We hire out floor-cleaning machines to supermarkets, halls and warehouses, and customers now ask for a self-driving scrubber that washes and dries the floor in one pass.
Every job brings a new crew, and the machines come back scraped.

1. We need 150 a year. The price aim is €30,000 each, with tooling spread over three years.
2. It must take our stock 28 x 14 inch (711 x 356 mm) floor pads, and cover at least 2,000 m² an hour in straight lanes.
3. One fill holds at least 70 litres of clean water, and the machine can take all 70 back. One charge gives an hour's work.
4. It is at most 1,550 mm long and 1,550 mm high, and passes a 1,100 mm doorway. With batteries and without water it weighs at most 300 kg.
5. With full tanks it climbs a 6 % ramp and stands on it. On level floor it stops from working speed within 0.75 m.
6. It works among the public, to IEC 63327. It notices people ahead and behind, and has an emergency stop in reach from either end.
7. Staff can also drive it from behind, and it stops when they let go. The handle takes a push or pull of 400 N, and the front emergency stop a downward blow of 300 N.
8. It keeps scrubbing and drying where the floor rises or dips by 10 mm.
9. It may scrape along racking or catch on a post without being wrecked.
10. The pad, and whatever wipes the floor, come off without tools. Dirty water drains into a floor gully.
11. It runs on 24 V, as our chargers do, and draws at most 2,400 W. Protection is IP24.

The designer's answer:

**What it must push, stop and survive**

The dry mass is estimated at 235 kg. With both tanks full, 105 and 78 litres, that makes 418 kg, or 4,100 N. A 6 % ramp asks for 246 N, plus 82 N of rolling drag at an assumed 2 %. The hourly area asks for 2,000 / (0.711 x 3,600) = 0.78 m/s.

**Scrubbing with a rectangular pad**

1. *The pad circles without turning.* A turning 711 x 356 pad would sweep a 795 mm circle. A plate driven to and fro would shake, because a rotating weight cannot cancel it. An eccentric with 3.2 mm throw at 2,250 rpm can be largely balanced by one plate on the shaft.
2. *The isolators guide the pad.* Eight soft rubber mounts press the 10 mm aluminium pad plate down and stop it turning. Each leans 3.2 mm over 21 mm of rubber, or 15 %. The bearing slides on the eccentric, so it carries no pad pressure. With a soaked pad it sees 10 kg x 0.0032 m x 235.6² = 1,780 N. A 6205 rated at 14 kN then lasts (14,000/1,780)³ = 490 million turns, about 3,600 h.
3. *The deck presses by its own weight, 330 N.* An actuator fixed rigidly to it could press with 2,500 x 114/246 = 1,160 N and unload the drive wheels. Its pin therefore rides in a block in a 20 mm slot: it lifts, but cannot push down. Lowered, the pad floats from 16 mm below the floor to 26 mm above it.

**Moving through shops**

4. *Two driven wheels amidships, two casters behind.* The robot steers by the difference in wheel speeds. A steered 250 mm wheel ahead of the pad would stretch 1,380 mm to about 1,630.
5. *The brakes are deliberately mild.* A 0.6 N m brake on each motor gives 2 x 0.6 x 40/0.125 = 384 N at the floor. It should take about 520 N to lift the casters with the recovery tank full, an estimate still to be tested. Brakes beyond that would need an anti-tip wheel.

| Axis | Needed | Available |
|---|---|---|
| Wheels | 328 N on the ramp, deck raised | 2 x 30 N m / 0.125 m = 480 N |
| Pad orbit | 330 N x 0.5 x 3.2 mm = 0.5 N m | 3.2 N m |
| Deck lift | 330 N | 1,160 N at the deck |
| Squeegee lift | 100 N | 2,500 x 115/660 = 436 N at the blades |

If the two drive wheels carried everything, each 32 mm gearmotor shaft would see 2,050 N x 66.5 mm, or 42 MPa. The supplier must confirm the gearbox bearings for that overhang.

**Water and batteries**

6. *Tanks stacked, batteries in a well between them.* Batteries behind the tanks would hang about 200 mm beyond the casters and take 824 N x 196/420 = 385 N off the drive wheels. The upper tank tips 90 degrees to the left to open the well.
7. *Lead batteries.* Two 12 V, 140 Ah blocks weigh 84 kg, which the mass limit allows. Lithium would be lighter, but the price aim decides.
8. *Rotomoulded polyethylene.* Walls are 8 mm on tanks and 5 mm on covers. Injection tools of this size would burden 150 machines a year. The price of the process is scatter: insert distances vary by about 0.8 %. Metal parts that span several inserts therefore mostly have slots pointing to the middle of their pattern, or wide holes, and inserts sit in blind bosses so that no screw hole leaks.

**Drying behind a robot that turns**

9. *A trailing squeegee, 970 mm wide.* Its front blade overlaps the pad's path by about 100 mm each side. It swings 35 degrees each way and rocks 2 degrees. A slot at its actuator lets the blades move 22 mm up and down. Gauge wheels are set 4 mm higher in work than drawn, so the blade lips trail.
10. *It breaks away.* Two hand knobs hold it in notches open to the rear, so a post pulls it off instead of bending the arm. Acetal rollers guard the deck's front corners.

**Seeing people, and being handled by them**

11. *Sensors by height.* The lidar stands on the console, above the handlebar, which the height limit permits. Safety scanners look out low at the nose and right rear. Six ultrasonic sensors and a 3D camera fill in.
12. *Two-channel stopping.* Stop buttons on the brow and console, and both scanners, act on a safety controller. It removes wheel torque, which closes the brakes, and opens two contactors. In manual mode, releasing both thumb levers does the same.
13. *The handle bypasses the console.* Two 5 mm steel cheeks take its load down a back plate to the solution tank. At 400 N each cheek carries 200 N x 342 mm across a section 37.5 mm deep: 58 MPa.

**Bought parts, cables and hoses**

Bought: gearmotors, pad motor, two identical actuators, vacuum fan, casters, batteries, sensors, computer and traction drive. A 125 A fuse sits on the battery post, followed by 50 mm² cable. Electronics lie on a tray between the tanks under a drip hood. Cables have slack at deck and tank hinge. Suction and exhaust cross the tank joint through rubber bellows. The drain hose parks above the full level and pulls out to the gully.

**Making**

- Frame, deck and brackets: steel sheet, laser cut, bent, welded and powder coated. Threads are tapped straight into the thicker plates.
- Six shells: rotomoulded, with rounded edges, and 2 degrees of draft in the battery well.
- Pivot pins, acetal bushes, bearing housing: turned from bar.
- Wheel hubs: sand-cast A356 with 2 degrees of draft; natural rubber treads are cured on.
- Lid and electronics hood: thermoformed ABS, with drafted sides.
- Sensor holders, scanner hood, float head, exhaust elbow, cable duct: printed PA12, with no tools to pay for.
- Blades: cut from gum rubber sheet; straps and squeegee walls are stainless strip, rolled to arcs.

**Assembly and service**

1. Weld and coat the frame; fit gearmotors, wheels and casters.
2. Hang the deck, built aside with its pads, then the squeegee arm and the squeegee.
3. Bolt down the solution tank; strap in the batteries.
4. Fit band, tray and harnesses, then console, handle and panel.
5. Fit the nose cover with its scanner and light; hinge on the recovery tank.
6. Calibrate and test.

Pads pull off their hooks by hand. Changing blades needs a hex key. To change batteries, tip the tank, pull their plug, lay two hose ports aside, open the straps and unbolt the cables from the posts.

**Check against the brief**

1. Volume and price: not costed; parts, work and tooling, spread over 450 machines, must be added up before release. Rotomoulding, sheet steel, lead batteries and the shared actuator serve the aim.
2. Pad: met, drawn at 711 x 356 mm. Area: met, 0.711 x 0.98 m/s x 3,600 = 2,500 m²/h.
3. Water: met; 105 litres clean, 78 dirty. Filled to the brim, the dirty tank fills first. One hour: to be tested; 140 Ah / 100 A is 1.4 h on paper, but at the one-hour rate lead gives only about 60 % of its 20-hour rating, or 84 Ah. If the mean draw proves to be above 84 A, it needs larger batteries.
4. Size: met; 1,380 long, or 1,397 with the squeegee fully swung, 1,377 high, 970 wide, and a swinging tip reaches 491 from the middle. Mass: 235 kg estimated, to be weighed.
5. Ramp: met for force, 480 N against 328, and for holding, 384 N against 246. The raised pad clears the ramp's foot, 43 mm against 31. Stopping: 384 N slows 418 kg at 0.92 m/s², so 0.98² / (2 x 0.92) = 0.52 m of braking; with sensor response, to be tested. Down the ramp it needs about 1.5 m, so it must slow there.
6. IEC 63327: missed. Both stops are fitted, but the suction hose hides about 6 degrees from the rear scanner. A second one at the left rear must watch that strip; it adds to the price and needs two more inputs on the safety controller. Where these go, and how its cable passes the empty switch and the valve's wires, is to be worked out. The rest of the standard is to be tested.
7. Hand driving: met, by the hold-to-run contacts in both thumb levers. Handle: steel met, 58 MPa against 235; inserts in polyethylene to be tested. Blow on the stop: to be tested.
8. Uneven floor: met for the blades, which need 10 x 622/420 = 15 mm of their ±22 mm. Missed for the pad, at -16/+26 mm: a 10 mm ridge under the drive wheels lifts its middle by 10 x 763/420 = 18 mm. The deck actuator's lower end switch must be set 2 mm further out, for about -20/+22 mm; how the tilted pad then scrubs is to be tested.
9. Knocks: to be tested. The front scanner's steel shelf is the foremost point and takes head-on hits. Along racking the squeegee's tips touch first and swing back. On the right, the rear scanner's guard stands about 55 mm outside the roller and scrapes before it. A post that slides off the roller would catch on its front, so a 5 mm steel guide ahead of it, below the scanner's view, leads posts outward at 35 degrees. With the wheels at their peak, 2 x 60 N m / 0.125 m = 960 N, a post at the guide's tip pulls its front screw with 960 x 198/122 = 1,560 N. That bends the 54 mm wide foot over 19.5 mm: 135 MPa, or 162 across the screw's hole, against the steel's 235. A blow at working speed is to be tested.
10. Tool-free removal and floor drain: met for pads, the whole squeegee and the drain; a single blade needs the hex key.
11. 24 V: met. 2,400 W: met, 24 V x 100 A with every motor at its rating. With the wheels at their peak it would be 100 + 30 = 130 A, or about 3,100 W, so the power board limits the total to 100 A. Fan and pad motor start slowly, one after the other. The wheels get their peak of 2 x 30 A only once the pad motor has gone down from 39 to 9 A. That leaves it 3.2 x 9/39 = 0.7 N m against the 0.5 needed; on a rough floor scrubbing weakens for those seconds. IP24: to be tested.

The model still lacks the left rear scanner, with its guard, guide and two inputs, and the deck actuator's new end switch setting.

Natural rubber treads and blades swell in oil, so garages are a poor place for this machine.

design.py (build123d, millimetres) builds the pieces and their assembly, and ends with product, the parts list, where each made piece names the folder of its shop programs. Part 1 of 5:

FILE: design.py
import math
from contextlib import contextmanager
from functools import cache

from build123d import *

# Self-driving orbital scrubber-dryer. The nose points to -y, the drive axle lies at y = 0, the operator's right is -x.

SIDES = (-1, 1)


def both(half):
    """A symmetric outline from its half at positive u."""
    return half + [(-p[0], *p[1:]) for p in half[::-1] if p[0]]


def box(u0, u1, v0, v1, radius=0):
    return [(u0, v0, radius), (u1, v0, radius), (u1, v1, radius), (u0, v1, radius)]


def four(x, y, middle=0):
    return [(s * x, middle + k * y) for s in SIDES for k in SIDES]


def ring(radius, count, start=0):
    return [(radius * math.cos(a), radius * math.sin(a)) for a in (math.radians(start + 360 * k / count) for k in range(count))]


def mirrored(point):
    return [(s * point[0], point[1]) for s in SIDES]


# ---------------------------------------------------------------- sizes of the body
HALF = 298  # half the body's width at the band
TIP_Y, CORNER_X, BROW, CHEEK, BAY_X = -512, 222, 11.5, 18, 160  # the plan: front, front corners, slants of front and cheeks, hose bay
SEAM_Y = 395  # between recovery tank and console
BACK_Y = 530  # the flat back of tank, riser and console
TANK_Z0, TANK_Z1, SHELF_Z = 190, 673, 645
BAND_Z1, UPPER_Z0 = 813, 816
TANK_WALL, COVER_WALL = 8, 5
EDGE_R, COVER_R = 14, 9  # moulded edges of tanks and covers
CORNER = 0.92  # powder gathers in a tank's edges: their radii inside and outside differ by only so many walls
TANK_ROWS = [(170, 34, -10, 600), (280, 42, 5, 630), (386, 46, 10, 644), (396, 42, 6, 640), (540, 29, 5, 640), (690, 2, 1, 636)]  # z, further ahead, wider, rear y
TANK_SIDE = [(-600, 372), (-240, 322, 400), (-70, TANK_Z0, 40), (450, TANK_Z0, 200), (700, 222), (700, SHELF_Z), (582, SHELF_Z, 40), (548, TANK_Z1, 40), (-600, TANK_Z1)]
WELL_X, WELL_Y0, WELL_Y1, WELL_Z, WELL_DRAFT = 197, -290, 462, 250, 2  # battery well, at its rim
KERB_Y, KERB_Z = -114, 290  # ahead of the kerb the well is open below, for deck lift and harnesses
BATTERY, BATTERY_X, BATTERY_Y = (172, 344, 276), 88, 206  # two lie in a pocket between the kerbs
POCKET_Y0, POCKET_Y1 = (BATTERY_Y + s * (BATTERY[1] / 2 + 4) for s in SIDES)
WELL_POSTS, POST_WAIST = four(BATTERY_X, 80, BATTERY_Y), 220  # hollow posts take the batteries' weight down to the frame, and drain the pocket
STRAP_SCREWS = four(BATTERY_X, BATTERY[1] / 2 + 38, BATTERY_Y)
WHEEL_R, WHEEL_X0, WHEEL_X1 = 125, 231, 316
ARCH_X, ARCH_R = 223, 139
RECESS, RECESS_LEAN = [(172, -540), (116, -424, 60), (0, -392, 220)], 17  # the scoop down the front of recovery tank and band
CHEEK_LEAN = 0.26
ROOF = [(-524, 760), (-503, 820), (-438, 927), (-340, 1020), (-208, 1092), (-65, 1137), (130, 1169), (390, 1184), (470, 1185)]  # y, z along the middle
CROWN_R, TUMBLE_R, SHOULDER_R = 520, 780, 60  # across the roof, up the sides, and between the two
RIB_YS, RIB_X, RIB_W, RIB_H = (-250, -105, 45), 205, 50, 30  # across the recovery tank's floor, against the vacuum
LID_AT, LID_SLOPE, LID_W, LID_L, LID_T, GASKET = (0, 150, 1114), 5.5, 306, 400, 3, (-2, 9)
CONSOLE_Y, CONSOLE_Z = 645, 1242
CONSOLE_SIDE = [(SEAM_Y + 2, 804), (BACK_Y, 804), (BACK_Y, 900, 30), (CONSOLE_Y, 962, 40), (CONSOLE_Y, CONSOLE_Z, 24), (485, CONSOLE_Z, 60), (SEAM_Y + 2, 1165, 60)]
CONSOLE_ROWS = [(380, 299, 263, 134), (470, 299, 255, 128), (570, 262, 221, 120), (670, 196, 167, 110)]  # y, half widths at the foot, half way up and at the top
NOSE_Y, NOSE_Z0, NOSE_IN_X, NOSE_IN_Y = -570, 76, 220, -534
PILLAR_X, PILLAR = 185, 4  # the nose's corners stand so far ahead of its middle
NOSE_ROWS = [(60, 275), (220, 270), (380, 249)]  # z, half width at the front corner
NOSE_SIDE = [(-600, NOSE_Z0), (-522, NOSE_Z0, 16), (-502, 130, 60), (-440, 198, 200), (-345, 255, 40), (-412, 400), (-600, 400)]
NOSE_SHELF_Y, NOSE_SHELF_Z = -462, 318  # underside of the nose cover's top
POCKET_X, KNOB_Y, KNOB_Z, SLEEVE_D = 256, -501, 290, 14
NOSE_BARS = [(-479, NOSE_SHELF_Z - 10), (NOSE_IN_Y + 10, 135)]  # y, z: the cover lies on one and leans on the other

# ---------------------------------------------------------------- sizes of the chassis
PLATE, HEAVY, SHEET = 5, 8, 3  # steel thicknesses
EDGE_BREAK = 0.3  # on the large cut pieces that a hand meets; the small ones are tumbled
FRAME_X, FRAME_Y0, FRAME_Y1 = 212, -95, 470
FRAME_IN, FRAME_UNDER = FRAME_X - PLATE, TANK_Z0 - PLATE
GEAR_BOLTS = four(38, 38, WHEEL_R)  # y, z
GEAR_PILOT, AXLE_D, HUB_FROM, HUB_TO = 62, 25, 20, 70  # the boss runs from HUB_FROM to HUB_TO of the wheel's width
RIM_R, RIBS = 110, 24
TANK_BOLTS = [(s * x, y) for s in SIDES for x, y in ((80, 20), (150, 305))]
CASTER_X, CASTER_Y, CASTER_Z, CASTER_R, TRAIL = 140, 385, 128, 50, 35
CASTER_BOLTS = four(30, 40)
WIRE_PASS, HOSE_PASS = (355, 155), (302, 152)  # y, z of the grommets in the frame's sides
TORSION_BOX = (FRAME_Y0, FRAME_Y0 + 40, FRAME_UNDER - 26, FRAME_UNDER - 6)  # y, z of the tube that takes the deck's moment out to the frame's sides
TORSION_Y, TORSION_Z = sum(TORSION_BOX[:2]) / 2, sum(TORSION_BOX[2:]) / 2
TORSION_TIES = {"hose front": 76, "valve front": 48, "scanner front": -110}
FRAME_TIES = {"hose rear": (100, 205), "hose middle": (98, 70), "valve rear": (62, 270), "valve middle": (68, 120), "scanner rear": (-104, 285), "scanner middle": (-104, 110)}
BAR_TIES = {"ram bar": -78, "valve bar": 44, "pad bar": 74}
TOWER_X, TOWER_Y, TOWER_Z = 100, -132, 425
TOWER_TIE, HORN_TIE, YOKE_TIE = (TOWER_Y, 335), (-400, 289), (-382, 190)  # y, z
SHOULDER, BUSH_FLANGE = 12, 1.5  # on its bolt's shoulder each arm has 1.25 of room each way, for the widths of welded and bent parts
ARM_L, ARM_Z, LINK_Z, ARM_X = 250, 150, 232, TOWER_X + (SHOULDER - HEAVY + BUSH_FLANGE) / 2
DECK_PIN_Y, CROSS_AT = TOWER_Y - ARM_L, 108
DECK_RAM = ((TOWER_Y, TOWER_Z - 55), (TOWER_Y - CROSS_AT, ARM_Z + 50))  # y, z of the actuator's two pins
DECK_SLOT = 20  # the actuator only lifts: lowered, its block is free in a slot, and the deck's own 330 N press the pad on the floor
PIN_D, BUSH_D = 10, 14
BLOCK = 16  # the pin at each actuator's rod rides in a square block

# ---------------------------------------------------------------- sizes of the scrub deck
PAD_W, PAD_L, PAD_Y, PAD_Z = 711, 356, -343, 28
PAD_T, BACKING_T, HOOK_T, DRIVER_T = 5, 15, 2, 10
DRIVER_Z = PAD_Z + PAD_T + BACKING_T + HOOK_T
DRIVER_TOP = DRIVER_Z + DRIVER_T
THROW = 3.2  # eccentricity
MOTOR_Y = PAD_Y + THROW
SOFT_H, HARD_H, DECK_T = 25, 20, 6  # lower and upper isolators
DECK_Z = DRIVER_TOP + SOFT_H
DECK_TOP = DECK_Z + DECK_T
YOKE_Z = DECK_TOP + HARD_H
SOFT_AT, HARD_AT, MOTOR_BOLTS = [xy for x in (258, 140) for xy in four(x, 124, -320)], four(55, 90, MOTOR_Y), four(56, 56)
SOFT_STUDS = [(x, y + THROW) for x, y in SOFT_AT]  # they lie round the motor's axis as the feet lie round the bearing
HOUSING_BOLTS = ring(40, 4, 45)
SHAFT_D, BEARING_Z, ECCENTRIC_L, CAP_T = 14, DRIVER_Z + 5, 22.2, 4  # IEC 71 shaft; bearing 6205-2RS
GUARD_X0, GUARD_X1 = 278, 338
ROLLER_X, ROLLER_Y, ROLLER_D, ROLLER_Z = 322, -440, 66, 65.5
BAR_Y, BAR_D, BAR_CLIP_X = -498, 12, 160  # water bar

# ---------------------------------------------------------------- sizes of the squeegee
HITCH, SWING_Y, SWING = (-40, 50), 380, 35  # y, z of the lift pivot, and the swing post
SQUEEGEE_RAM = ((-5, FRAME_UNDER - 25), (215, 90))
SQUEEGEE_SLOT = 8  # lowered, the block lies in the slot's middle, and the blades follow the floor 22 up and down
BODY_Z0, BODY_Z1, STRAP_Z = 24, 59, 42
SWING_Z = BODY_Z1 + HEAVY
SWING_TOP = SWING_Z + HEAVY
SWING_BOSS_L = 56  # a bush at each end carries the raised squeegee
POST_TOP = SWING_Z + SWING_BOSS_L + 2.3
ROLL, ROLL_Z, ROLL_LUG_YS, ROLL_SLEEVE_Y, ROLL_SLEEVE_L = 2, SWING_TOP + 17, (490, 510), 520, 44  # it rocks so many degrees each way, 16 at its tips
ROLL_STOP_X = 29
HITCH_D, HITCH_SEAT, HITCH_X = 16, 18, 16.5  # pin, seat of its bushes, and the brackets' inner faces
FRONT_ARC, REAR_ARC = (586, 830, 33.5), (622, 750, 38.5)  # y in the middle, radius and half angle of each wall's arc
BLADE_SCREWS = (-0.92, -0.46, 0, 0.46, 0.92)  # as parts of the half angle
KNOB_AT, SPIGOT_Y = (85, 602), 605  # raised and swung, the knobs pass behind frame and scanner guard
BLANK_AT = (278, 555)  # low screws blank the threads for add-on weights
GAUGE_AT, GAUGE_R = (165, 650), 20  # height wheels
PEGS = ((7.5, 256), (14, 342))  # centring springs: x, y on the lift arm and on the swing plate

# ---------------------------------------------------------------- sizes of sensors and fittings
SONAR_Z, SONAR_X, SONAR_YS, VENT_Y = 735, 183, (-195, 315), -97
LATCH_YS, LATCH_Z0, LATCH_Z1 = (-350, 195), 612, 858
SPARE_SCREWS = [(497, 629), (400, 226)]  # y, z of the blanked inserts in the solution tank's right side
GUIDE_SCREWS = [(118, 788), (154, 788)]  # y, z of the plate that guides the tank down onto the band
HINGE_YS, HINGE_X, HINGE_Z, HINGE_HOLE, TIP_ANGLE = (0, 225), HALF + 6, 814.5, (20, 33), 90  # on the left
LIGHT_Z, LIGHT_L, LIGHT_SCREW = 266, 250, 116
SCAN_Z, SCAN_BOLTS = 92, [(s * 53, z) for s in SIDES for z in (152, 184)]
REAR_SCAN = (-354, 410, 128)  # middle of the rear scanner's guard at its front face and underside
GUARD_BOLTS = [(432, 158), (454, 158)]
POST_GUIDE_BOLTS = [(284, 150), (393, 150)]  # y, z, on either side of the grommet
CAMERA_AT, CAMERA_TILT = (0, -325, 1050), 21  # lower edge of its face
STOP_AT = (0, -212, 1141)
LIDAR_Y, LIDAR_POSTS, POST_H = 608, [(-60, 608), (60, 608), (0, 540)], 13
HANDLE_D, HANDLE_R, HANDLE_Y, LEVER_X = 28, 56, 662, 132
HANDLE = [(60, 1000), (252, 1000), (184, 1237)]  # x, z: its end, lower corner and upper corner
PANEL_SCREWS = [(s * 98, z) for s in SIDES for z in (1035, 1160)]
PANEL_PARTS = {"display": (0, 1126), "stop": (-55, 1064), "start": (0, 1064), "key": (55, 1064)}  # x, z
CONSOLE_PASS = (0, 1197)  # x, z of the grommet for the cables of lidar and levers
BACK_BOLTS, RISER_SCREWS, CONSOLE_SCREWS = ([(s * 96, z) for s in SIDES for z in zs] for zs in ((350, 570, 630), (700,), (850,)))  # the back plate's
CHEEK_X = 115
RISER_BOLTS, WAY_Y, WAY_Z, WAY_AT = (-190, 160), 462, 745, (228, 712)  # and x, z of the harness way from console to band
CHARGE_X = 60
FAN_AT, INLET_AT, FULL_AT, EMPTY_AT, TAP_AT = (-88, 207), (0, 300), (-225, 105), (252, 395), (252, 180)
DUMP_AT = (-255, 230)
TAP_BOSS, SWITCH_BOSS, DUMP_BOSS = (16.66, 20), (20.96, 26), (33.25, 40)  # thread and hole of the spin-weld bosses: ISO 228, G 3/8, G 1/2 and G 1
FAN_BOLTS = ring(84, 3, 90)
PIPE_D, HOSE_D, SEAL_T, LID_MOUTH = 40, 38, 5, box(-128, 128, -175, 178, 30)
DRAIN_AT, FILLER_AT, LEVEL_X, LEVEL_ZS = (330, UPPER_Z0 + TANK_WALL + PIPE_D / 2), (220, 585), -220, (300, 600)
DRAIN_CLIP = (555, 1075)  # y, z on the console's left: the hose's end is parked above the full level
CLIP_AT = (-262, 604)
UPPER_TIES = {"tank front": (-16, -325, 0), "tank side": (150, -40, -90), "tank rear": (-10, 110, -130)}  # x, y, turn
STAY_AT, EXHAUST_AT = (-60, -345), (-163, 307)
BUFFERS = [(s * x, y) for s in SIDES for x, y in ((185, -420), (273, 40), (273, 340))]  # the recovery tank stands on them
WASHER_T, WASHER_M8_T = 1.6, 2  # ISO 7093, M6 and M8
SCATTER = 0.008  # from one rotomoulding to the next, the inserts' distances differ by so much each way
SLOT_W, WIDE_HOLE = {6: 7, 8: 9}, 10  # their screws pass slots of this width, by thread, or a wide hole under a washer

# ---------------------------------------------------------------- sizes of the electronics tray
TRAY_Z = TANK_Z1 + COVER_WALL
TRAY_TOP = TRAY_Z + SHEET
TRAY_PLAN = [(-241, -245, 20), (241, -245, 20), (241, -140, 20), (206, -88, 20), (206, -22, 20), (241, 30, 20), (241, 350, 8), (52, 350, 8), (52, 258, 10), (4, 202, 10), (4, 27, 20), (-241, 27, 8)]  # it leaves the right battery open
HOOD_PLAN = [(-248, -256, 30), (248, -256, 30), (248, -138, 40), (213, -86, 30), (213, -24, 30), (248, 28, 40), (248, 381, 24), (44, 381, 24), (44, 262, 20), (-4, 206, 30), (-4, 34, 20), (-248, 34, 20)]
HOOD_T, HOOD_Z0, SPACER_L = 2.1, 705, 100  # cables and cooling air pass under its skirt
HOOD_POSTS = [(-222, -110), (220, -195), (222, 62), (120, 339)]
TRAY_BOLTS, BAND_BOLTS = [(-232, -215), (232, -215), (-232, -70), (232, 90), (232, 335)], [(-232, 275), (-232, 335)]
POWER_AT, POWER_SIZE, FUSE_PEGS, FUSE_BOLTS = (110, -140), (180, 120), [(-54, 17), (-76, -17)], [(20, -16), (20, -46)]
HUB_AT, HUB_SIZE = (110, 15), (130, 90)
UNITS = {"Traction drive": (150, 100, 40), "Computer": (52, 150, 85), "Converter": (70, 50, 24), "Safety controller": (90, 70, 36), "Fuse box": (80, 100, 45),
         "Contactor": (50, 50, 45), "Precharge resistor": (16, 28, 15)}  # width, length, height
UNIT_PLACES = [(name, Location((x, y, 0), (0, 0, turn))) for name, x, y, turn in (
    ("Traction drive", -130, -110, 0), ("Computer", -151, -2, -90), ("Converter", 178, 140, 0), ("Safety controller", 92, 140, 0), ("Fuse box", 178, 270, 0),
    ("Contactor", 94, 304, -90), ("Contactor", 80, 240, 0), ("Precharge resistor", 121, 243, 0))]
BUSBAR_PITCH, BUSBAR_T = 50, 3
COOLER_HOLES = four(35.75, 35.75)  # 80 mm fan, under the power board
PLUG_AT, PLUG_HOLES = (4, 105), [(32, s * 14.3) for s in SIDES]  # the battery socket's mouth lies under the tray's edge
COOLER_SCREWS, PLUG_SCREWS = ([(c[0] + x, c[1] + y) for x, y in points] for c, points in ((POWER_AT, COOLER_HOLES), (PLUG_AT, PLUG_HOLES)))
TRAY_TIES = {"right": (-172, -234, 0), "left": (-88, -234, 0), "nose": (-24, -234, 0), "scanner": (-2, -234, 0), "lifts": (62, -234, 0), "pad": (160, -234, 0),
             "nose lane": (-24, -130, 0), "scanner lane": (-6, -150, 0), "power rear": (22, 150, 0), "power front": (22, -10, 0), "tank": (160, -55, 90),
             "console rear": (229, 305, 0), "console front": (229, 170, 0), "right sonars": (-150, -38, 90), "left sonars": (205, 15, 90)}  # x, y, turn
UNDER_TIES = {"battery": (172, 192, 0)}
BOARD_T, STUD_H = 1.6, 6
STUDS = {"J1": (-78, 36), "J2": (-78, 8), "J3": (36, -49), "J4": (64, -49), "J5": (-46, 49), "J6": (-18, 49)}  # M5 terminals: supply, pad motor, fan
PLUGS = {"Powerpole 4": (32, 8), "Mega-Fit 2x1": (13, 8), "Mini-Fit 2x1": (10, 6), "Micro-Fit 2x1": (7, 7), "Micro-Fit 2x2": (7, 7), "Micro-Fit 2x3": (10, 7), "Micro-Fit 2x4": (13, 7), "RJ45": (14, 13)}
UP = (0, 0, 1)
PORTS = {  # kind, place on the unit, way out
    "Traction drive": {"right": ("Powerpole 4", (-52, -53, 18), (0, -1, 0)), "right encoder": ("Micro-Fit 2x2", (-22, -53, 18), (0, -1, 0)),
                       "left": ("Powerpole 4", (52, -53, 18), (0, -1, 0)), "left encoder": ("Micro-Fit 2x2", (22, -53, 18), (0, -1, 0)),
                       "bus": ("Micro-Fit 2x2", (60, -38, 43), UP), "torque off": ("Micro-Fit 2x2", (60, -20, 43), UP), "+": ("ring M6", (15, 38, 40), (1, 0, 0)), "-": ("ring M6", (45, 10, 40), (1, 0, 0))},
    "Computer": {"camera": ("RJ45", (10, 78, 66), (0, 1, 0)), "bus": ("Micro-Fit 2x2", (-12, 78, 44), (0, 1, 0)), "lidar": ("RJ45", (-12, 78, 66), (0, 1, 0))},
    "Converter": {"in": ("Mini-Fit 2x1", (15, 10, 27), UP), "out": ("Micro-Fit 2x2", (-15, -10, 27), UP)},
    "Safety controller": {"front scanner": ("Micro-Fit 2x3", (-30, -22, 39), UP), "torque off": ("Micro-Fit 2x2", (0, -22, 39), UP), "front stop": ("Micro-Fit 2x2", (30, -22, 39), UP),
                          "rear scanner": ("Micro-Fit 2x3", (-30, 0, 39), UP), "bus": ("Micro-Fit 2x4", (0, 0, 39), UP), "rear stop": ("Micro-Fit 2x2", (30, 0, 39), UP),
                          "second coil": ("Micro-Fit 2x2", (-30, 22, 39), UP), "first coil": ("Micro-Fit 2x2", (0, 22, 39), UP), "charger": ("Micro-Fit 2x1", (30, 22, 39), UP)},
    "Fuse box": {"battery +": ("ring M8", (4, 8, 45), (0, 1, 0)), "battery -": ("ring M8", (28, 30, 45), (0, 1, 0)), "+": ("ring M8", (-20, 34, 45), (-1, 0, 0)),
                 "board -": ("ring M6", (4, -38, 45), (-1, -2, 0)), "drive -": ("ring M6", (-26, -38, 45), (-1, -1, 0)), "logic": ("Mini-Fit 2x1", (26, -36, 48), UP), "charge": ("Mega-Fit 2x1", (26, -12, 48), UP)},
    "Contactor": {"in": ("ring M8", (0, 14, 45), (0, 1, 0)), "out": ("ring M8", (0, -14, 45), (0, -1, 0)), "coil": ("Micro-Fit 2x2", (-18, 0, 48), UP), "poles": ("Micro-Fit 2x1", (18, 0, 48), UP)},
    "Precharge resistor": {},
}

# ---------------------------------------------------------------- helpers
SUB, COMMON = Mode.SUBTRACT, Mode.INTERSECT
X, Y, Z = Vector(1, 0, 0), Vector(0, 1, 0), Vector(0, 0, 1)
TOP, SIDE, FRONT = Plane.XY, Plane.YZ, Plane.XZ


def rounded(points, inset=0):
    """A face through the corners (u, v, radius), listed anticlockwise, and set in by inset."""
    arcs = []
    for a, b, c in zip(points[-1:] + points[:-1], points, points[1:] + points[:1]):
        p = Vector(*b[:2])
        u, v = (p - Vector(*a[:2])).normalized(), (Vector(*c[:2]) - p).normalized()
        turn = math.atan2(u.cross(v).Z, u.dot(v))
        p += Z.cross(u + v) * (inset / (1 + u.dot(v)))
        radius = max(b[2] - math.copysign(1, turn) * inset, 0) if len(b) > 2 and b[2] else 0
        reach = radius * math.tan(abs(turn) / 2)
        arcs.append((p - u * reach, u, p + v * reach))
    edges = []
    for (a, u, b), (c, _, _) in zip(arcs, arcs[1:] + arcs[:1]):
        if (b - a).length > 1e-6:
            edges.append(Edge.make_tangent_arc(a, u, b))
        if (c - b).length > 1e-6:
            edges.append(Edge.make_line(b, c))
    return Face(Wire(edges))


def strip(line, t, radius):
    """The section of a bent sheet that lies t thick to the left of line, with that inner radius."""
    near, far = [], []
    ways = [(Vector(*b) - Vector(*a)).normalized() for a, b in zip(line, line[1:])]
    for point, u, v in zip(line, ways[:1] + ways, ways + ways[-1:]):
        turn, other = round(u.cross(v).Z, 6), Vector(*point) + Z.cross(u + v) * (t / (1 + u.dot(v)))
        near.append((*point, turn and radius + t * (turn > 0)))
        far.append((other.X, other.Y, turn and radius + t * (turn < 0)))
    return near + far[::-1]


def pad(points, plane, a, b, mode=Mode.ADD, inset=0):
    """Extrudes an outline from a to b: on TOP (x, y) along z, on SIDE (y, z) along x, on FRONT (x, z) along y."""
    way = Y if plane is FRONT else plane.z_dir
    return extrude(Pos(way * a) * (plane * rounded(points, inset)), b - a, dir=way, mode=mode)


def at(point, way=Z, x_dir=None):
    """A place whose z axis points along way."""
    way = Vector(way).normalized()
    return Plane(Vector(point), x_dir=x_dir or (X if abs(way.X) < 1e-6 else Z.cross(way)), z_dir=way).location


def spots(points, z, way=Z):
    return [at((x, y, z), way) for x, y in points]


def lifted(places, z):
    return [p * Pos(0, 0, z) for p in places]


def clocked(points, z, way=Z):
    """Named places from x, y and a turn about z."""
    return {name: Pos(x, y, z) * Rot(0, 0, sum(turn)) * at((0, 0, 0), way) for name, (x, y, *turn) in points.items()}


def across(points, x):
    """Places at (y, z) on the face at x, pointing away from the machine's middle."""
    return [at((x, y, z), math.copysign(1, x) * X) for y, z in points]


def rod(d, length, places, mode=Mode.ADD):
    """Cylinders that rise from each place."""
    with Locations(*places):
        Cylinder(d / 2, length, align=(Align.CENTER, Align.CENTER, Align.MIN), mode=mode)


def holes(d, depth, places, above=1):
    """Holes that go down from each place."""
    rod(d, depth + above, [p * Pos(0, 0, -depth) for p in places], SUB)


def oblong(width, play):
    """A round-ended face, longer than wide by play each way along y."""
    return rounded(box(-width / 2, width / 2, -width / 2 - play, width / 2 + play, width / 2))


def slot_faces(thread, places, fixed=None):
    """For the screws into one rotomoulding. All slots point to a fixed screw, or else to their middle, and so locate the piece however the moulding has shrunk."""
    middle = Pos(sum((p.position for p in places), Vector()) / len(places)) if fixed is None else fixed
    faces = []
    for place in places:
        way = (place.inverse() * middle).position
        play = math.ceil(2 * SCATTER * way.length) / 2
        faces.append(place * Rot(0, 0, math.degrees(math.atan2(-way.X, way.Y))) * oblong(SLOT_W[thread], play))
    return faces


def slots(thread, depth, places, fixed=None):
    """Slots that go down from each place."""
    for face in slot_faces(thread, places, fixed):
        extrude(face, -depth, mode=SUB)


def lathe(profile, mode=Mode.ADD, place=Location()):
    """Revolves an outline of (r, z, radius) about z."""
    revolve(place * (FRONT * rounded(profile)), Axis.Z.located(place), mode=mode)


def creases(part, least=35):
    """The edges at which two faces meet at more than the given angle."""
    beside = {}
    for face in part.faces():
        for edge in face.edges():
            beside.setdefault(edge, []).append(face)
    return ShapeList(e for e, f in beside.items() if len(f) == 2 and f[0].normal_at(e @ 0.5).get_angle(f[1].normal_at(e @ 0.5)) > least)


def deburred(blank, t):
    """A piece cut from sheet of thickness t, with its outline broken on both faces."""
    with BuildPart() as p:
        add(blank)
        mouths = {e for face in p.faces() for wire in face.inner_wires() for e in wire.edges()}
        chamfer([e for e in creases(p.part) if e not in mouths and abs(e.length - t) > 1e-4], EDGE_BREAK)
    return p.part


def on(body, start, way):
    """The place on a body's skin that is met first from start, with z pointing out."""
    point, normal = min(body.find_intersection_points(Axis(start, way)), key=lambda hit: (hit[0] - Vector(start)).length)
    return at(point, normal)


# ---------------------------------------------------------------- the skin; t gives the room inside a wall of that thickness
def flank(ahead, wider, rear, radius):
    """Half of the body's plan, from the nose to a rear corner."""
    x = CORNER_X + wider
    y = TIP_Y - ahead + x * math.tan(math.radians(BROW))
    return [(0, TIP_Y - ahead, 860), (x, y, 62), (HALF + wider, y + (HALF + wider - x) / math.tan(math.radians(CHEEK)), 700), (HALF + wider, rear, radius)]


def dish(d, depth, rim, place, t=0):
    """Sinks a round dish with a rounded floor edge; place lies on its floor."""
    lathe([(0, -t), (d / 2 + t, -t, rim + t), (d / 2 + t, depth + rim), (0, depth + rim)], SUB, place)


def hollow(outline, depth, rim, place, t=0):
    """Sinks a flat hollow with a rounded floor edge; place lies on its floor."""
    with BuildPart(mode=Mode.PRIVATE) as p:
        pad(outline, TOP, -t, depth, inset=-t)
        fillet(p.edges().group_by(Axis.Z)[0], rim + CORNER * t)
    add(place * p.part, mode=SUB)


@cache
def well_body(t=0):
    slope = math.tan(math.radians(WELL_DRAFT))
    with BuildPart() as p:
        loft([TOP.offset(z) * rounded(box(-WELL_X, WELL_X, WELL_Y0, WELL_Y1, 40), (TANK_Z1 - z) * slope - t) for z in (100, 750)], ruled=True)
        pad([(-400, 110), (KERB_Y - 3, 110), (KERB_Y + 4, KERB_Z, 16), (POCKET_Y0 - 2, KERB_Z, 16), (POCKET_Y0, WELL_Z, 14), (POCKET_Y1, WELL_Z, 14), (POCKET_Y1 + 2, KERB_Z, 16),
             (500, KERB_Z), (500, 740), (-400, 740)], SIDE, -300, 300, COMMON, -t)
        fillet([e for e in creases(p.part) if 115 < e.center().Z < 700], 10 + CORNER * t)
    return p.part


@cache
def tank_body(t=0):
    with BuildPart() as p:
        for rows in (TANK_ROWS[:3], TANK_ROWS[2:4], TANK_ROWS[3:]):  # skirt, ledge, flank
            loft([TOP.offset(z + t * (0.15 if z < TANK_ROWS[2][0] else -0.33)) * rounded(both(flank(ahead, wider, rear, 50) + [(BAY_X, rear, 28), (BAY_X, BACK_Y, 20)]), t) for z, ahead, wider, rear in rows])
        pad(TANK_SIDE, SIDE, -400, 400, COMMON, t)
        fillet(creases(p.part), EDGE_R + 2 - CORNER * t)
        for s in SIDES:
            dish(2 * ARCH_R, 120, 6, at((s * ARCH_X, 0, WHEEL_R), s * X, -Z), t)
        fillet(creases(p.part), EDGE_R - 2 - CORNER * t)
        add(well_body(t), mode=SUB)
        for post in spots(WELL_POSTS, POST_WAIST):
            lathe([(0, -40), (17 + t, -40), (15 + t, 0), (17 + t, 40), (0, 40)], SUB, post)
        fillet(creases(p.part), EDGE_R - CORNER * t)
        pad(both([(34, 470, 30), (42, 700)]), FRONT, 440, 560, SUB, -t)  # way for the suction hose
        fillet(creases(p.part), EDGE_R - 2 - CORNER * t)
        for s in SIDES:  # sunk side panels, which run out downward
            hollow(box(-SEAM_Y - 3, SEAM_Y + 3, -15, 420, 125), 40, 14, at((s * (HALF + 4.5), 0, 430), (s, 0, 0.036)), t)
        fillet(creases(p.part), EDGE_R - 3 - CORNER * t)
    return p.part


@cache
def roof_body(t=0):
    path = Edge.make_spline([Vector(0, y, z) for y, z in ROOF])
    sag = CROWN_R - math.sqrt((CROWN_R - t) ** 2 - 330 ** 2)
    with BuildPart() as p:
        with BuildSketch(Plane(path @ 0, x_dir=X, z_dir=-(path % 0))):
            with BuildLine():
                ThreePointArc((-330, -sag), (0, -t), (330, -sag))
                Polyline((330, -sag), (330, -385), (-330, -385), (-330, -sag))
            make_face()
        sweep(path=path)
    return p.part


LID = Location(LID_AT, (LID_SLOPE, 0, 0))


def upper_row(z):
    """The recovery tank's flanks at height z, and how much longer a wall is across them."""
    lean = TUMBLE_R - math.sqrt(TUMBLE_R ** 2 - (z - UPPER_Z0) ** 2)
    slant = math.tan(math.radians(CHEEK))
    y = flank(0, 0, 0, 0)[2][1] + CHEEK_LEAN * (z - UPPER_Z0) / slant
    front = -540 + 0.5 * (z - UPPER_Z0)
    return both([(HALF - lean - (y - front) * slant, front), (HALF - lean, y, 700), (HALF - lean, 480)]), 1 / (1 - lean / TUMBLE_R)


def recess_body(t=0):
    lean = math.radians(RECESS_LEAN)
    way = Vector(0, math.sin(lean), math.cos(lean))
    with BuildPart() as p:
        extrude(Pos(Z * UPPER_Z0 - way * 80) * rounded(both(RECESS), -t / math.cos(lean)), 420, dir=way)
    return p.part


@cache
def upper_body(t=0):
    with BuildPart() as p:
        loft([TOP.offset(z) * rounded(upper_row(z)[0], t * upper_row(z)[1]) for z in range(780, 1201, 60)])
        add(roof_body(t), mode=COMMON)
        pad(box(-400, 400, -600, 420), TOP, 795, 1300, COMMON)
        fillet([e for e in creases(p.part) if e.center().Z > 800 and e.center().Y < 410], SHOULDER_R - t)
        add(recess_body(t), mode=SUB)
        fillet([e for e in creases(p.part, 12) if e.center().Z > 800 and e.center().Y < -250], 30 - t)
        dish(250, 30, 30, at((-283, -150, 772), (-1, -0.16, 0.16)), t)  # grip for tipping the tank
        fillet([e for e in creases(p.part, 3) if e.center().Z > 800 and e.center().X < -250 and -300 < e.center().Y < 0], 16 - t)
        pad([(-600, UPPER_Z0), (SEAM_Y - 2, UPPER_Z0, 24), (SEAM_Y - 2, 1300), (-600, 1300)], SIDE, -400, 400, COMMON, t)
        fillet(creases(p.part), EDGE_R - 2 - CORNER * t)
        hollow(box(-LID_W / 2 - 8, LID_W / 2 + 8, -LID_L / 2 - 8, LID_L / 2 + 8, 32), 150, 6, LID, t)
        for y in RIB_YS:
            hollow(box(-RIB_X, RIB_X, -RIB_W / 2, RIB_W / 2, 20), RIB_H + 10, 12, at((0, y, UPPER_Z0 + RIB_H), -Z), t)
        fillet(creases(p.part), EDGE_R - 2 - CORNER * t)
    return p.part


@cache
def console_body():
    with BuildPart() as p:
        for y, foot, waist, top in CONSOLE_ROWS:
            with BuildSketch(FRONT.offset(-y)):
                with BuildLine():
                    side = ThreePointArc((foot, 800), (waist, 1030), (top, 1250))
                    mirror(side, Plane.YZ)
                    Line((-foot, 800), (foot, 800))
                    Line((-top, 1250), (top, 1250))
                make_face()
        loft()
        pad(CONSOLE_SIDE, SIDE, -400, 400, COMMON)
        fillet([e for e in creases(p.part) if e.center().Z > 806], 18)
        pad(box(-400, 400, 300, 700), TOP, BAND_Z1, 1300, COMMON)
        fillet(creases(p.part), 8)
    return p.part


def nose_room(t):
    with BuildPart() as p:
        pad([(NOSE_IN_Y, 0), (-200, 0), (-200, 500), (NOSE_SHELF_Y, 500), (NOSE_SHELF_Y, NOSE_SHELF_Z, COVER_R), (NOSE_IN_Y, NOSE_SHELF_Z, 8)], SIDE, -NOSE_IN_X - t, NOSE_IN_X + t, inset=-t)
        fillet([e for e in creases(p.part) if 5 < e.center().Z < 495 and e.center().Y < -300], 4 + t)
    return p.part


@cache
def nose_body(t=0):
    with BuildPart() as p:
        loft([TOP.offset(z) * rounded(both([(half - 11, -600), (half + 40, -300)]), t) for z, half in NOSE_ROWS])
        pad([(NOSE_Y - PILLAR, 62), (-310, 62), (-310, 329), (NOSE_Y - PILLAR, 366, 52)], SIDE, -400, 400, COMMON, t)
        fillet([e for e in creases(p.part) if e.center().Z > 70 and e.center().Y < -320], 36 - t)
        pad(NOSE_SIDE, SIDE, -400, 400, COMMON, t)
        fillet(creases(p.part), COVER_R + 1 - t)
        add(nose_room(t), mode=SUB)
        fillet(creases(p.part), COVER_R - 1 - t)
        for s in SIDES:  # pockets for the knobs
            hollow(box(-100, 100, -25, 25, 24), 60, 14, at((s * POCKET_X, -496, KNOB_Z), s * X), t)
        fillet(creases(p.part, 10), COVER_R - 1 - t)
        pad(both([(PILLAR_X + 100, NOSE_Y - 40), (PILLAR_X + 100, NOSE_Y - 20), (PILLAR_X, NOSE_Y, 120)]), TOP, 0, 400, SUB, -t)
    return p.part


BAND_PLAN = both([RECESS[2], RECESS[1], (148, TIP_Y + 148 * math.tan(math.radians(BROW)), 24)] + flank(0, 0, SEAM_Y + 2, COVER_R + 2)[1:])


@cache
def band_body(t=0):
    with BuildPart() as p:
        pad(BAND_PLAN, TOP, TANK_Z1 + t, BAND_Z1 - t, inset=t)
        fillet(creases(p.part), COVER_R - 2 - t)
    return p.part


@cache
def riser_body(t=0):
    with BuildPart() as p:
        pad(both([(HALF, SEAM_Y + 2, 14), (HALF, 480, 100), (278, BACK_Y, 18)]), TOP, TANK_Z1 + t, BAND_Z1 - t, inset=t)
        fillet(creases(p.part), COVER_R - 1 - t)
    return p.part


# ---------------------------------------------------------------- places on the skin
CAMERA = Location(CAMERA_AT, (CAMERA_TILT, 0, 0))
CAMERA_SEAT = CAMERA * Pos(0, 83, -SHEET)  # takes the blow on the stop button
DUCT_SCREW_ZS = (865, 965)


@cache
def latch_places():
    """Lower and upper hook of each latch."""
    return [(on(tank_body(), (-500, y, LATCH_Z0), X), on(upper_body(), (-500, y, LATCH_Z1), X)) for y in LATCH_YS]


@cache
def sonar_places():
    return [on(band_body(), (s * SONAR_X, -700, SONAR_Z), Y) for s in SIDES] + [on(band_body(), (s * 500, y, SONAR_Z), -s * X) for y in SONAR_YS for s in SIDES]


def sonar_screws(lift=0):
    return [p * Pos(0, s * 17, lift) for p in sonar_places() for s in SIDES]


def hinge_screws(side, lift=0):
    return across([(y + s * HINGE_HOLE[0], HINGE_Z + side * HINGE_HOLE[1]) for y in HINGE_YS for s in SIDES], HALF + lift)


@cache
def bracket_foot():
    return on(upper_body(), (0, -92, 1400), -Z)


def bracket_screws():
    return [bracket_foot() * Pos(s * 20, 0, 0) for s in SIDES]


@cache
def duct_screws():
    return [on(upper_body(), (0, -700, z), Y) for z in DUCT_SCREW_ZS]


@cache
def brow_screws():
    return [on(console_body(), (s * 28, 440, 1400), -Z) for s in SIDES]


def backward(points, y):
    return [at((x, y, z), Y) for x, z in points]


def fan_screws(z):
    return spots([(FAN_AT[0] + x, FAN_AT[1] + y) for x, y in FAN_BOLTS], z, -Z)


@cache
def spare_screws():
    return [on(tank_body(), (-500, y, z), X) for y, z in SPARE_SCREWS]


@cache
def drain_clip_place():
    return on(console_body(), (500, *DRAIN_CLIP), -X)


INSERTS, KNURL = {6: (12, 15), 8: (14, 17)}, 0.4  # by thread, diameter and depth of the moulded blind seats; the knurl is so much larger


@cache
def inserts(name):
    """Where each moulding has its inserts, by thread."""
    return {
        "tank": lambda: {6: spots(TRAY_BOLTS + BAND_BOLTS + [STAY_AT], TANK_Z1) + spots([CLIP_AT], SHELF_Z) + spots(STRAP_SCREWS, KERB_Z) + [a for a, _ in latch_places()] + spare_screws(),
                         8: spots(TANK_BOLTS, TANK_Z0, -Z) + backward(BACK_BOLTS, BACK_Y)},
        "upper": lambda: {6: fan_screws(UPPER_Z0) + spots([t[:2] for t in UPPER_TIES.values()] + [STAY_AT], UPPER_Z0, -Z) + [b for _, b in latch_places()] + hinge_screws(1, -0.6) + bracket_screws() + [CAMERA_SEAT] + duct_screws()},
        "band": lambda: {6: hinge_screws(-1) + across(GUIDE_SCREWS, -HALF)},
        "riser": lambda: {6: backward(RISER_SCREWS, BACK_Y) + [at((x, SEAM_Y + 2, WAY_Z), -Y) for x in (*RISER_BOLTS, -25, 25)]},
        "console": lambda: {6: backward(CONSOLE_SCREWS, BACK_Y) + backward(PANEL_SCREWS, CONSOLE_Y) + spots(LIDAR_POSTS, CONSOLE_Z) + brow_screws() + spots([(x, WAY_Y) for x in RISER_BOLTS], BAND_Z1, -Z) + [drain_clip_place()]},
        "nose": lambda: {6: [at((x, NOSE_Y, z), -Y) for x, z in SCAN_BOLTS + [(s * LIGHT_SCREW, LIGHT_Z) for s in SIDES]]},
    }[name]()


def level_places():
    return [on(tank_body(), (LEVEL_X, 900, z), -Y) for z in LEVEL_ZS]


def filler_place():
    return at(on(tank_body(), (FILLER_AT[0], 900, FILLER_AT[1]), -Y).position, Y)


def drilled(name):
    """Diameter and places of the holes that are drilled through each moulding's wall."""
    return {
        "tank": lambda: [(boss[1], spots([xy], TANK_Z0, -Z)) for boss, xy in ((TAP_BOSS, TAP_AT), (SWITCH_BOSS, EMPTY_AT), (DUMP_BOSS, DUMP_AT))] + [(20, level_places()), (PIPE_D, [filler_place()])],
        "upper": lambda: [(PIPE_D, spots([FAN_AT, INLET_AT], UPPER_Z0, -Z) + across([DRAIN_AT], HALF)), (SWITCH_BOSS[1], spots([FULL_AT], UPPER_Z0, -Z))],
        "band": lambda: [(22, sonar_places()), (2.7, sonar_screws()), (6.5, spots(BUFFERS, BAND_Z1)), (36, across([(VENT_Y, SONAR_Z)], -HALF)), (50, backward([WAY_AT], SEAM_Y + 2)),
                         (WIDE_HOLE, backward([(x, WAY_Z) for x in (*RISER_BOLTS, -25, 25)], SEAM_Y + 2)),
                         (12, spots([p[:2] for p in (*TRAY_NUTS[-1], *TRAY_TIES.values()) if abs(p[0]) > 212], TANK_Z1, -Z))],  # room for what stands out under the tray
        "riser": lambda: [(50, [at((WAY_AT[0], SEAM_Y + 2, WAY_AT[1]), -Y), at((WAY_AT[0], WAY_Y, BAND_Z1))]), (WIDE_HOLE, spots([(x, WAY_Y) for x in RISER_BOLTS], BAND_Z1)),
                          (25, spots([(x, WAY_Y) for x in RISER_BOLTS], TANK_Z1, -Z)), (36, backward([(CHARGE_X, WAY_Z)], BACK_Y))],
        "console": lambda: [(50, [at((WAY_AT[0], WAY_Y, BAND_Z1), -Z)]), (25, backward([CONSOLE_PASS], CONSOLE_Y))],
        # Through the nose's inner wall, fingers reach the coupling nuts of light and scanner
        "nose": lambda: [(28, [at((0, NOSE_Y, LIGHT_Z), -Y)]), (40, [at((0, NOSE_Y, SCAN_Z + 76), -Y)]), (60, backward([(0, LIGHT_Z), (0, SCAN_Z + 76)], NOSE_IN_Y))],
    }[name]()


def insert_seat(thread):
    """What the mould's round-nosed pin leaves free."""
    d, depth = INSERTS[thread]
    return turned([(0, -depth), (d / 2, -depth, d / 2 - 0.5), (d / 2, 4), (0, 4)])


def insert_boss(thread, wall, flare):
    """The blind boss that the melt builds up round that pin, a little thicker than the wall."""
    cover = round(1.07 * wall, 1)
    r, depth = INSERTS[thread][0] / 2 + cover, INSERTS[thread][1] + cover
    return turned([(0, -depth), (r - 0.5, -depth, r - 0.6), (r + 0.1, -wall - flare), (r + flare + 2, 2 - wall), (0, 2 - wall)])


def moulding(name, outer, inner, wall, flare=0.7):
    """A rotomoulded skin, shut behind each insert, with its drilled holes."""
    add(outer)
    add(inner, mode=SUB)
    for thread, places in inserts(name).items():
        boss, seat = insert_boss(thread, wall, flare), insert_seat(thread)
        with Locations(*places):
            add(boss)
            add(seat, mode=SUB)
    for d, places in drilled(name):
        holes(d, wall + 5, places, above=4)


# ---------------------------------------------------------------- mouldings
def make_solution_tank():
    with BuildPart() as p:
        moulding("tank", tank_body(), tank_body(TANK_WALL), TANK_WALL, flare=1.7)
    return p.part


def make_recovery_tank():
    with BuildPart() as p:
        moulding("upper", upper_body(), upper_body(TANK_WALL), TANK_WALL)
        extrude(LID * rounded(LID_MOUTH), TANK_WALL + 2, both=True, mode=SUB)
    return p.part


BAND_MOUTH = both([(205, -368, 30), (255, -235, 100), (255, 384, 20)])
BAND_FLOOR = box(-220, 220, -300, 384, 12)
BAND_SLOTS = spots(TRAY_BOLTS + BAND_BOLTS + [STAY_AT], TANK_Z1, -Z)
DUCT_NOTCH = box(-22, 22, -408, -360, 6), 780  # outline and floor
CONSOLE_MOUTH = box(-78, 78, 1040, 1164, 12)


def make_sensor_band():
    with BuildPart() as p:
        moulding("band", band_body(), band_body(COVER_WALL), COVER_WALL)
        pad(BAND_MOUTH, TOP, BAND_Z1 - 8, BAND_Z1 + 1, SUB)
        pad(BAND_FLOOR, TOP, TANK_Z1 - 1, TANK_Z1 + 8, SUB)
        slots(6, COVER_WALL + 2, BAND_SLOTS)
        pad(DUCT_NOTCH[0], TOP, DUCT_NOTCH[1], BAND_Z1 + 1, SUB)
    return p.part


def make_console_riser():
    with BuildPart() as p:
        moulding("riser", riser_body(), riser_body(COVER_WALL), COVER_WALL)
    return p.part


@cache
def console_room():
    return console_body().solid().offset_3d([], -COVER_WALL)


def make_console():
    with BuildPart() as p:
        moulding("console", console_body(), console_room(), COVER_WALL)
        pad(CONSOLE_MOUTH, FRONT, CONSOLE_Y - 8, CONSOLE_Y + 1, SUB)
    return p.part


def make_nose_cover():
    with BuildPart() as p:
        moulding("nose", nose_body(), nose_body(COVER_WALL), COVER_WALL)
        holes(SLEEVE_D, POCKET_X - NOSE_IN_X + 1, across([(KNOB_Y, KNOB_Z)], POCKET_X) + across([(KNOB_Y, KNOB_Z)], -POCKET_X))
    return p.part


def make_knob_sleeve():  # the knob clamps through it, not through the hollow wall
    return disc(SLEEVE_D, 10, POCKET_X - NOSE_IN_X)


def lid_outline(inset=0):
    return box(inset - LID_W / 2, LID_W / 2 - inset, inset - LID_L / 2, LID_L / 2 - inset, 24 - inset)


def lid_body(t, below):
    """Crowned cap with a dome near its middle; its sides have 5 degrees of draft."""
    crown, slope = 55, math.tan(math.radians(5))
    with BuildPart() as p:
        loft([TOP.offset(z) * rounded(lid_outline(t + z * slope)) for z in (-below, 80)])
        with Locations(Location((0, 0, crown - 2200), (0, 90, 0))):
            Torus(2200 - CROWN_R, CROWN_R - t, mode=COMMON)
        fillet([e for e in creases(p.part) if e.center().Z > 5], 12 - t)
        with Locations(Location((0, -22, crown + 58 - 150), (0, 90, 0))):
            dome = Sphere(150 - t, mode=Mode.PRIVATE)
        add(dome.split(TOP.offset(20)))
        fillet([e for e in creases(p.part, 20) if e.center().Z > 5], 18 + t)
    return p.part


def make_lid():
    with BuildPart() as p:
        add(lid_body(0, 0))
        add(lid_body(LID_T, 2), mode=SUB)
    return p.part


def make_lid_gasket():
    with BuildPart() as p:
        pad(lid_outline(GASKET[0]), TOP, 0, SEAL_T)
        pad(lid_outline(GASKET[1]), TOP, 0, SEAL_T, SUB)
    return p.part


def disc(outer, inner, height):
    with BuildPart() as p:
        with BuildSketch():
            Circle(outer / 2)
            Circle(inner / 2, mode=SUB)
        extrude(amount=height)
    return p.part


def make_port_gasket():  # seals the fan's inlet
    return disc(70, 38, SEAL_T)


# ---------------------------------------------------------------- frame
def frame_blank():
    with BuildPart() as p:
        pad(strip([(FRAME_X, 58), (FRAME_X, TANK_Z0), (-FRAME_X, TANK_Z0), (-FRAME_X, 58)], PLATE, 6), FRONT, FRAME_Y0, FRAME_Y1)
        pad([(FRAME_Y0, 110), (-62, 58, 15), (70, 58, 20), (170, 120, 30), (FRAME_Y1, 120, 8), (FRAME_Y1, 200), (FRAME_Y0, 200)], SIDE, -250, 250, COMMON)
        for s in SIDES:
            holes(GEAR_PILOT + 0.4, PLATE, across([(0, WHEEL_R)], s * FRAME_X))
            holes(9, PLATE, across(GEAR_BOLTS, s * FRAME_X))
            holes(25, PLATE, across([WIRE_PASS], s * FRAME_X))
        holes(25, PLATE, across([HOSE_PASS], FRAME_X))
        holes(9, PLATE, across(GUARD_BOLTS + POST_GUIDE_BOLTS, -FRAME_X))
        slots(8, PLATE, spots(TANK_BOLTS, TANK_Z0))
        holes(6.5, PLATE, clocked(FRAME_TIES, TANK_Z0).values())
    return p.part


def make_frame():
    return deburred(frame_blank(), PLATE)


def caster_bridge_blank():
    with BuildPart() as p:
        pad(box(-FRAME_IN, FRAME_IN, -55, 55), TOP, 0, HEAVY)
        holes(8, HEAVY, spots([(s * CASTER_X + x, y) for s in SIDES for x, y in CASTER_BOLTS], HEAVY))
        holes(54, HEAVY, spots([(0, SWING_Y - CASTER_Y - 4)], HEAVY))  # room for the swing boss as it rises
    return p.part


def make_caster_bridge():
    return deburred(caster_bridge_blank(), HEAVY)


def flat(outline, t, *bores):
    """A flat plate with holes, given as (diameter, points)."""
    with BuildPart() as p:
        pad(outline, TOP, 0, t)
        for d, points in bores:
            holes(d, t, spots(points, t))
    return p.part

def make_lift_tower():  # drawn in y, z; its foot forks over the torsion tube
    front, back, heel = TOWER_Y - 18, TOWER_Y + 16, TORSION_BOX[1] - 3
    y, _, z0, z1 = TORSION_BOX
    fork = [(heel, z0 - 0.2), (y, z0 - 0.2), (y, z1 + 0.2), (heel, z1 + 0.2)]
    return flat([(front, 128, 12), (-100, 128, 20), (heel, 146, 6), *fork, (heel, FRAME_UNDER), (back, FRAME_UNDER, 10), (back, TOWER_Z + 6, 4), (front - 3, TOWER_Z + 6, 4), (front - 14, 230, 60)],
                PLATE, (8, [(TOWER_Y, ARM_Z), (TOWER_Y, LINK_Z)]), (6.5, [TOWER_TIE]))


def box_tube(width, height, wall, length):
    section = box(-width / 2, width / 2, -height / 2, height / 2, wall + 1)
    pad(section, SIDE, -length / 2, length / 2)
    pad(section, SIDE, -length / 2, length / 2, SUB, wall)


def make_torsion_tube():
    y0, y1, z0, z1 = TORSION_BOX
    with BuildPart() as p:
        box_tube(y1 - y0, z1 - z0, 3, 2 * FRAME_IN)
        holes(6.5, 4, spots([(x, 0) for x in TORSION_TIES.values()], z0 - TORSION_Z, -Z))
    return p.part


def make_tower_bar():
    with BuildPart() as p:
        box_tube(30, 30, 3, 2 * (TOWER_X - PLATE))
        holes(6.5, 4, [at((x, -15, 0), -Y) for x in BAR_TIES.values()])
    return p.part


def make_nose_bar():
    with BuildPart() as p:
        box_tube(20, 20, 2, 2 * FRAME_X)
    return p.part


def make_anchor_lug():
    return flat(box(-11, 11, 0, 36)[:2] + [(11, 36, 10.5), (-11, 36, 10.5)], HEAVY, (PIN_D + 0.2, [(0, 25)]))


def make_hitch_bracket():
    top, step_y, step_z = FRAME_UNDER - HITCH[1], TORSION_BOX[1] - HITCH[0], TORSION_BOX[2] - HITCH[1]
    return flat([(-17, -17, 15), (17, -17, 15), (22, top), (step_y, top), (step_y, step_z), (-50, step_z)], PLATE, (HITCH_D + 0.2, [(0, 0)]))


def make_nose_horn():  # drawn in y, z
    return flat([(-56, 128, 4), (-56, 176, 4), (-86, 176, 20), (-262, 304, 60), (-529, 313, 6), (-529, 122, 4), (-509, 122, 4), (-488, 271, 15), (-275, 264, 40), (-80, 128, 10)],
                HEAVY, (9, [(KNOB_Y, KNOB_Z)]), (6.5, [HORN_TIE]))


# ---------------------------------------------------------------- drive wheels; z runs outward along the axle
WHEEL_W = WHEEL_X1 - WHEEL_X0
WEB_Z = 45  # the casting's parting


def rib_pocket():
    with BuildPart() as p:
        extrude(TOP.offset(WEB_Z + 4) * rounded(both([(5.8, 70, 3), (9.4, 98, 3)])), 32, taper=-2)
        fillet(p.edges().group_by(Axis.Z)[0], 2.5)
    return p.part


def hub_casting(stock):
    """Rim, web, cap ring and boss with 2 degrees of draft, and the ring of ribs."""
    lathe([(0, HUB_FROM - stock), (26, HUB_FROM - stock), (27, WEB_Z - 4, 4), (RIM_R - 9, WEB_Z - 4, 4), (RIM_R - 7.5, 0, 1.5), (RIM_R - 1.5, 0), (RIM_R, WEB_Z), (RIM_R - 1.5, WHEEL_W),
           (RIM_R - 7.5, WHEEL_W, 1.5), (RIM_R - 8, 78, 2), (64, 78, 1.5), (63, WEB_Z + 4, 3), (27, WEB_Z + 4, 4), (26, HUB_TO + stock), (0, HUB_TO + stock)])
    pocket = rib_pocket()
    with PolarLocations(0, RIBS):
        add(pocket, mode=SUB)


def make_wheel_hub():
    with BuildPart() as p:
        hub_casting(0)
        lathe([(0, 0), (AXLE_D / 2 + 0.5, 0), (AXLE_D / 2 + 0.5, HUB_FROM), (AXLE_D / 2, HUB_FROM + 0.5), (AXLE_D / 2, WHEEL_W), (0, WHEEL_W)], SUB)
        pad(box(0, AXLE_D / 2 + 3.3, -4, 4), TOP, 0, WHEEL_W, SUB)  # keyway DIN 6885, 8 x 7
    return p.part


TREAD = [(RIM_R - 1.5, 0), (WHEEL_R - 0.8, 0, 4), (WHEEL_R, WEB_Z), (WHEEL_R - 0.8, WHEEL_W, 4), (RIM_R - 1.5, WHEEL_W), (RIM_R, WEB_Z)]


def make_tread():
    with BuildPart() as p:
        lathe(TREAD)
    return p.part


def turned(profile):
    with BuildPart() as p:
        lathe(profile)
    return p.part


def make_hub_cap():  # also the axle's end washer; countersunk for ISO 10642 M10
    return turned([(5.5, 0), (61, 0), (61, 6), (56, 9), (11.2, 9), (5.5, 3.3)])


# ---------------------------------------------------------------- deck lift
def link_outline(width):
    return box(-ARM_L - width / 2, width / 2, -width / 2, width / 2, width / 2 - 0.5)


def make_lift_arm():
    return flat(link_outline(32), HEAVY, (BUSH_D, [(0, 0), (-ARM_L, 0)]))


def make_cross_tube():
    return disc(25, 19, 2 * ARM_X)


def ram_way(pins):
    """The way that an actuator pushes."""
    return (Vector(0, *pins[1]) - Vector(0, *pins[0])).normalized()


def slotted_lug(outline, height, pins, travel):
    """Its slot holds the block at that height, and runs on the way that the actuator pushes."""
    way = ram_way(pins)
    with BuildPart() as p:
        pad(outline, TOP, 0, HEAVY)
        extrude(at((0, height, 0), Z, (way.Y, way.Z, 0)) * rounded(box(-BLOCK / 2, BLOCK / 2 + travel, -BLOCK / 2 - 0.12, BLOCK / 2 + 0.12, 2)), HEAVY, mode=SUB)
    return p.part


def make_slide_block():
    return flat(box(-BLOCK / 2, BLOCK / 2, -BLOCK / 2, BLOCK / 2, 2), HEAVY, (PIN_D + 0.2, [(0, 0)]))


def make_deck_lug():
    with BuildPart() as p:
        add(slotted_lug([(-23, -22, 20), (23, -22, 20), (21, 53, 8), (-5, 70, 6), (-33, 26, 20)], DECK_RAM[1][1] - ARM_Z, DECK_RAM, DECK_SLOT))
        holes(25.3, HEAVY, spots([(0, 0)], HEAVY))
    return p.part


def make_pivot_bush():
    return turned([(5.08, 0), (10, 0), (10, BUSH_FLANGE), (7.045, BUSH_FLANGE), (7.045, 9), (6.6, 9.5), (5.08, 9.5)])


def pin_profile(d, grip, clip):
    r, groove, end = d / 2 - 0.03, clip[0] / 2, grip + clip[2] + 0.05
    return [(0, -3), (d / 2 + 2.5, -3), (d / 2 + 2.5, 0), (r, 0), (r, grip), (groove, grip), (groove, end), (r, end), (r, end + 2.4), (r - 0.8, end + 3.2), (0, end + 3.2)]


RAM_GRIP, HITCH_GRIP = 22.4, 2 * (HITCH_X + PLATE) + 0.8
RAM_CLIP, HITCH_CLIP = (8, 16, 1), (12, 23, 1.3)  # DIN 6799: groove, outside, thickness


def make_ram_pin():
    return turned(pin_profile(PIN_D, RAM_GRIP, RAM_CLIP))


def make_hitch_pin():
    return turned(pin_profile(HITCH_D, HITCH_GRIP, HITCH_CLIP))


# ---------------------------------------------------------------- scrub deck
BAR_SCREWS = [(s * BAR_CLIP_X, BAR_Y + 16) for s in SIDES]


def deck_plate_blank():
    return flat(both([(14.3, -484, 4), (14.3, -508, 3), (195, -508, 8), (225, -470, 10), (283, -470, 6), (283, -398, 6), (312, -398, 4), (312, -160, 8)]), DECK_T,
                (9, SOFT_STUDS + HARD_AT), (6, [(x, MOTOR_Y + y) for x, y in MOTOR_BOLTS] + BAR_SCREWS), (70.4, [(0, MOTOR_Y)]))


def make_deck_plate():
    return deburred(deck_plate_blank(), DECK_T)


def side_guard():
    """Skirt down along the deck's side, with the roller's ear and a bumper tab ahead of the pad."""
    top = DECK_TOP + PLATE
    pad([(GUARD_X0, -470), (283, -480), (283, -521), (305, -521), (305, -470, 6), (345, -464, 20), (345, -418, 20), (326, -404, 3), (326, -156), (GUARD_X0, -156, 4)], TOP, DECK_TOP, top)
    pad(strip([(GUARD_X1, 66), (GUARD_X1, top), (325, top)], PLATE, 5), FRONT, -392, -156)
    pad(strip([(-520, top), (-532, top), (-532, 41)], PLATE, 5), SIDE, 283, 305)
    holes(8.4, PLATE, spots([(ROLLER_X, ROLLER_Y)], top))


def left_guard_blank():
    with BuildPart() as p:
        side_guard()
    return p.part


def right_guard_blank():
    with BuildPart() as p:
        side_guard()
        mirror(about=SIDE, mode=Mode.REPLACE)
    return p.part


def make_left_guard():
    return deburred(left_guard_blank(), PLATE)


def make_right_guard():
    return deburred(right_guard_blank(), PLATE)


def make_corner_roller():  # z points down
    r = ROLLER_D / 2
    return turned([(7, 0), (r - 3, 0), (r, 3), (r, 22), (r - 3, 25), (11, 25), (11, 22.5), (7, 22.5)])


def make_roller_axle():
    return turned([(0, 0), (10, 0), (10, 3), (6.9, 3), (6.9, 25.5), (6.4, 26), (4, 26), (4, 13), (3.4, 13), (3.4, 9), (0, 7)])


DRIVER_PLAN, DRIVER_SCREWS = box(-346, 346, -163, 168, 12), [(x, y - PAD_Y) for x, y in SOFT_AT]


def pad_plate_blank():
    with BuildPart() as p:
        pad(DRIVER_PLAN, TOP, 0, DRIVER_T)
        holes(64.3, DRIVER_T, spots([(0, 0)], DRIVER_T))
        holes(6, DRIVER_T, spots(HOUSING_BOLTS, DRIVER_T))
        with Locations(*spots(DRIVER_SCREWS, 0, -Z)):
            CounterSinkHole(4.5, 9, DRIVER_T, 90)
    return p.part


def make_pad_plate():
    return deburred(pad_plate_blank(), DRIVER_T)


def make_hook_sheet():  # the pad holder, of woven nylon, with holes under the screws; its hooks are left off
    return flat(DRIVER_PLAN, HOOK_T, (66, [(0, 0)]), (20, DRIVER_SCREWS))


HOUSING_L, HOUSING_FLANGE, RETAINER_T = 23, 11, 4
HOUSING_TOP = DRIVER_TOP + HOUSING_FLANGE


def make_bearing_housing():  # z points down; seat 52 N7 for the bearing, 45 H8 for the end seal
    with BuildPart() as p:
        lathe([(25.99, 0.5), (26.5, 0), (48, 0), (48, HOUSING_FLANGE - 0.5), (47.5, HOUSING_FLANGE), (32, HOUSING_FLANGE), (32, HOUSING_L - 0.5), (31.5, HOUSING_L), (22.5, HOUSING_L), (22.5, 16), (25.99, 16)])
        holes(6.6, HOUSING_FLANGE, spots(HOUSING_BOLTS, HOUSING_FLANGE))
    return p.part
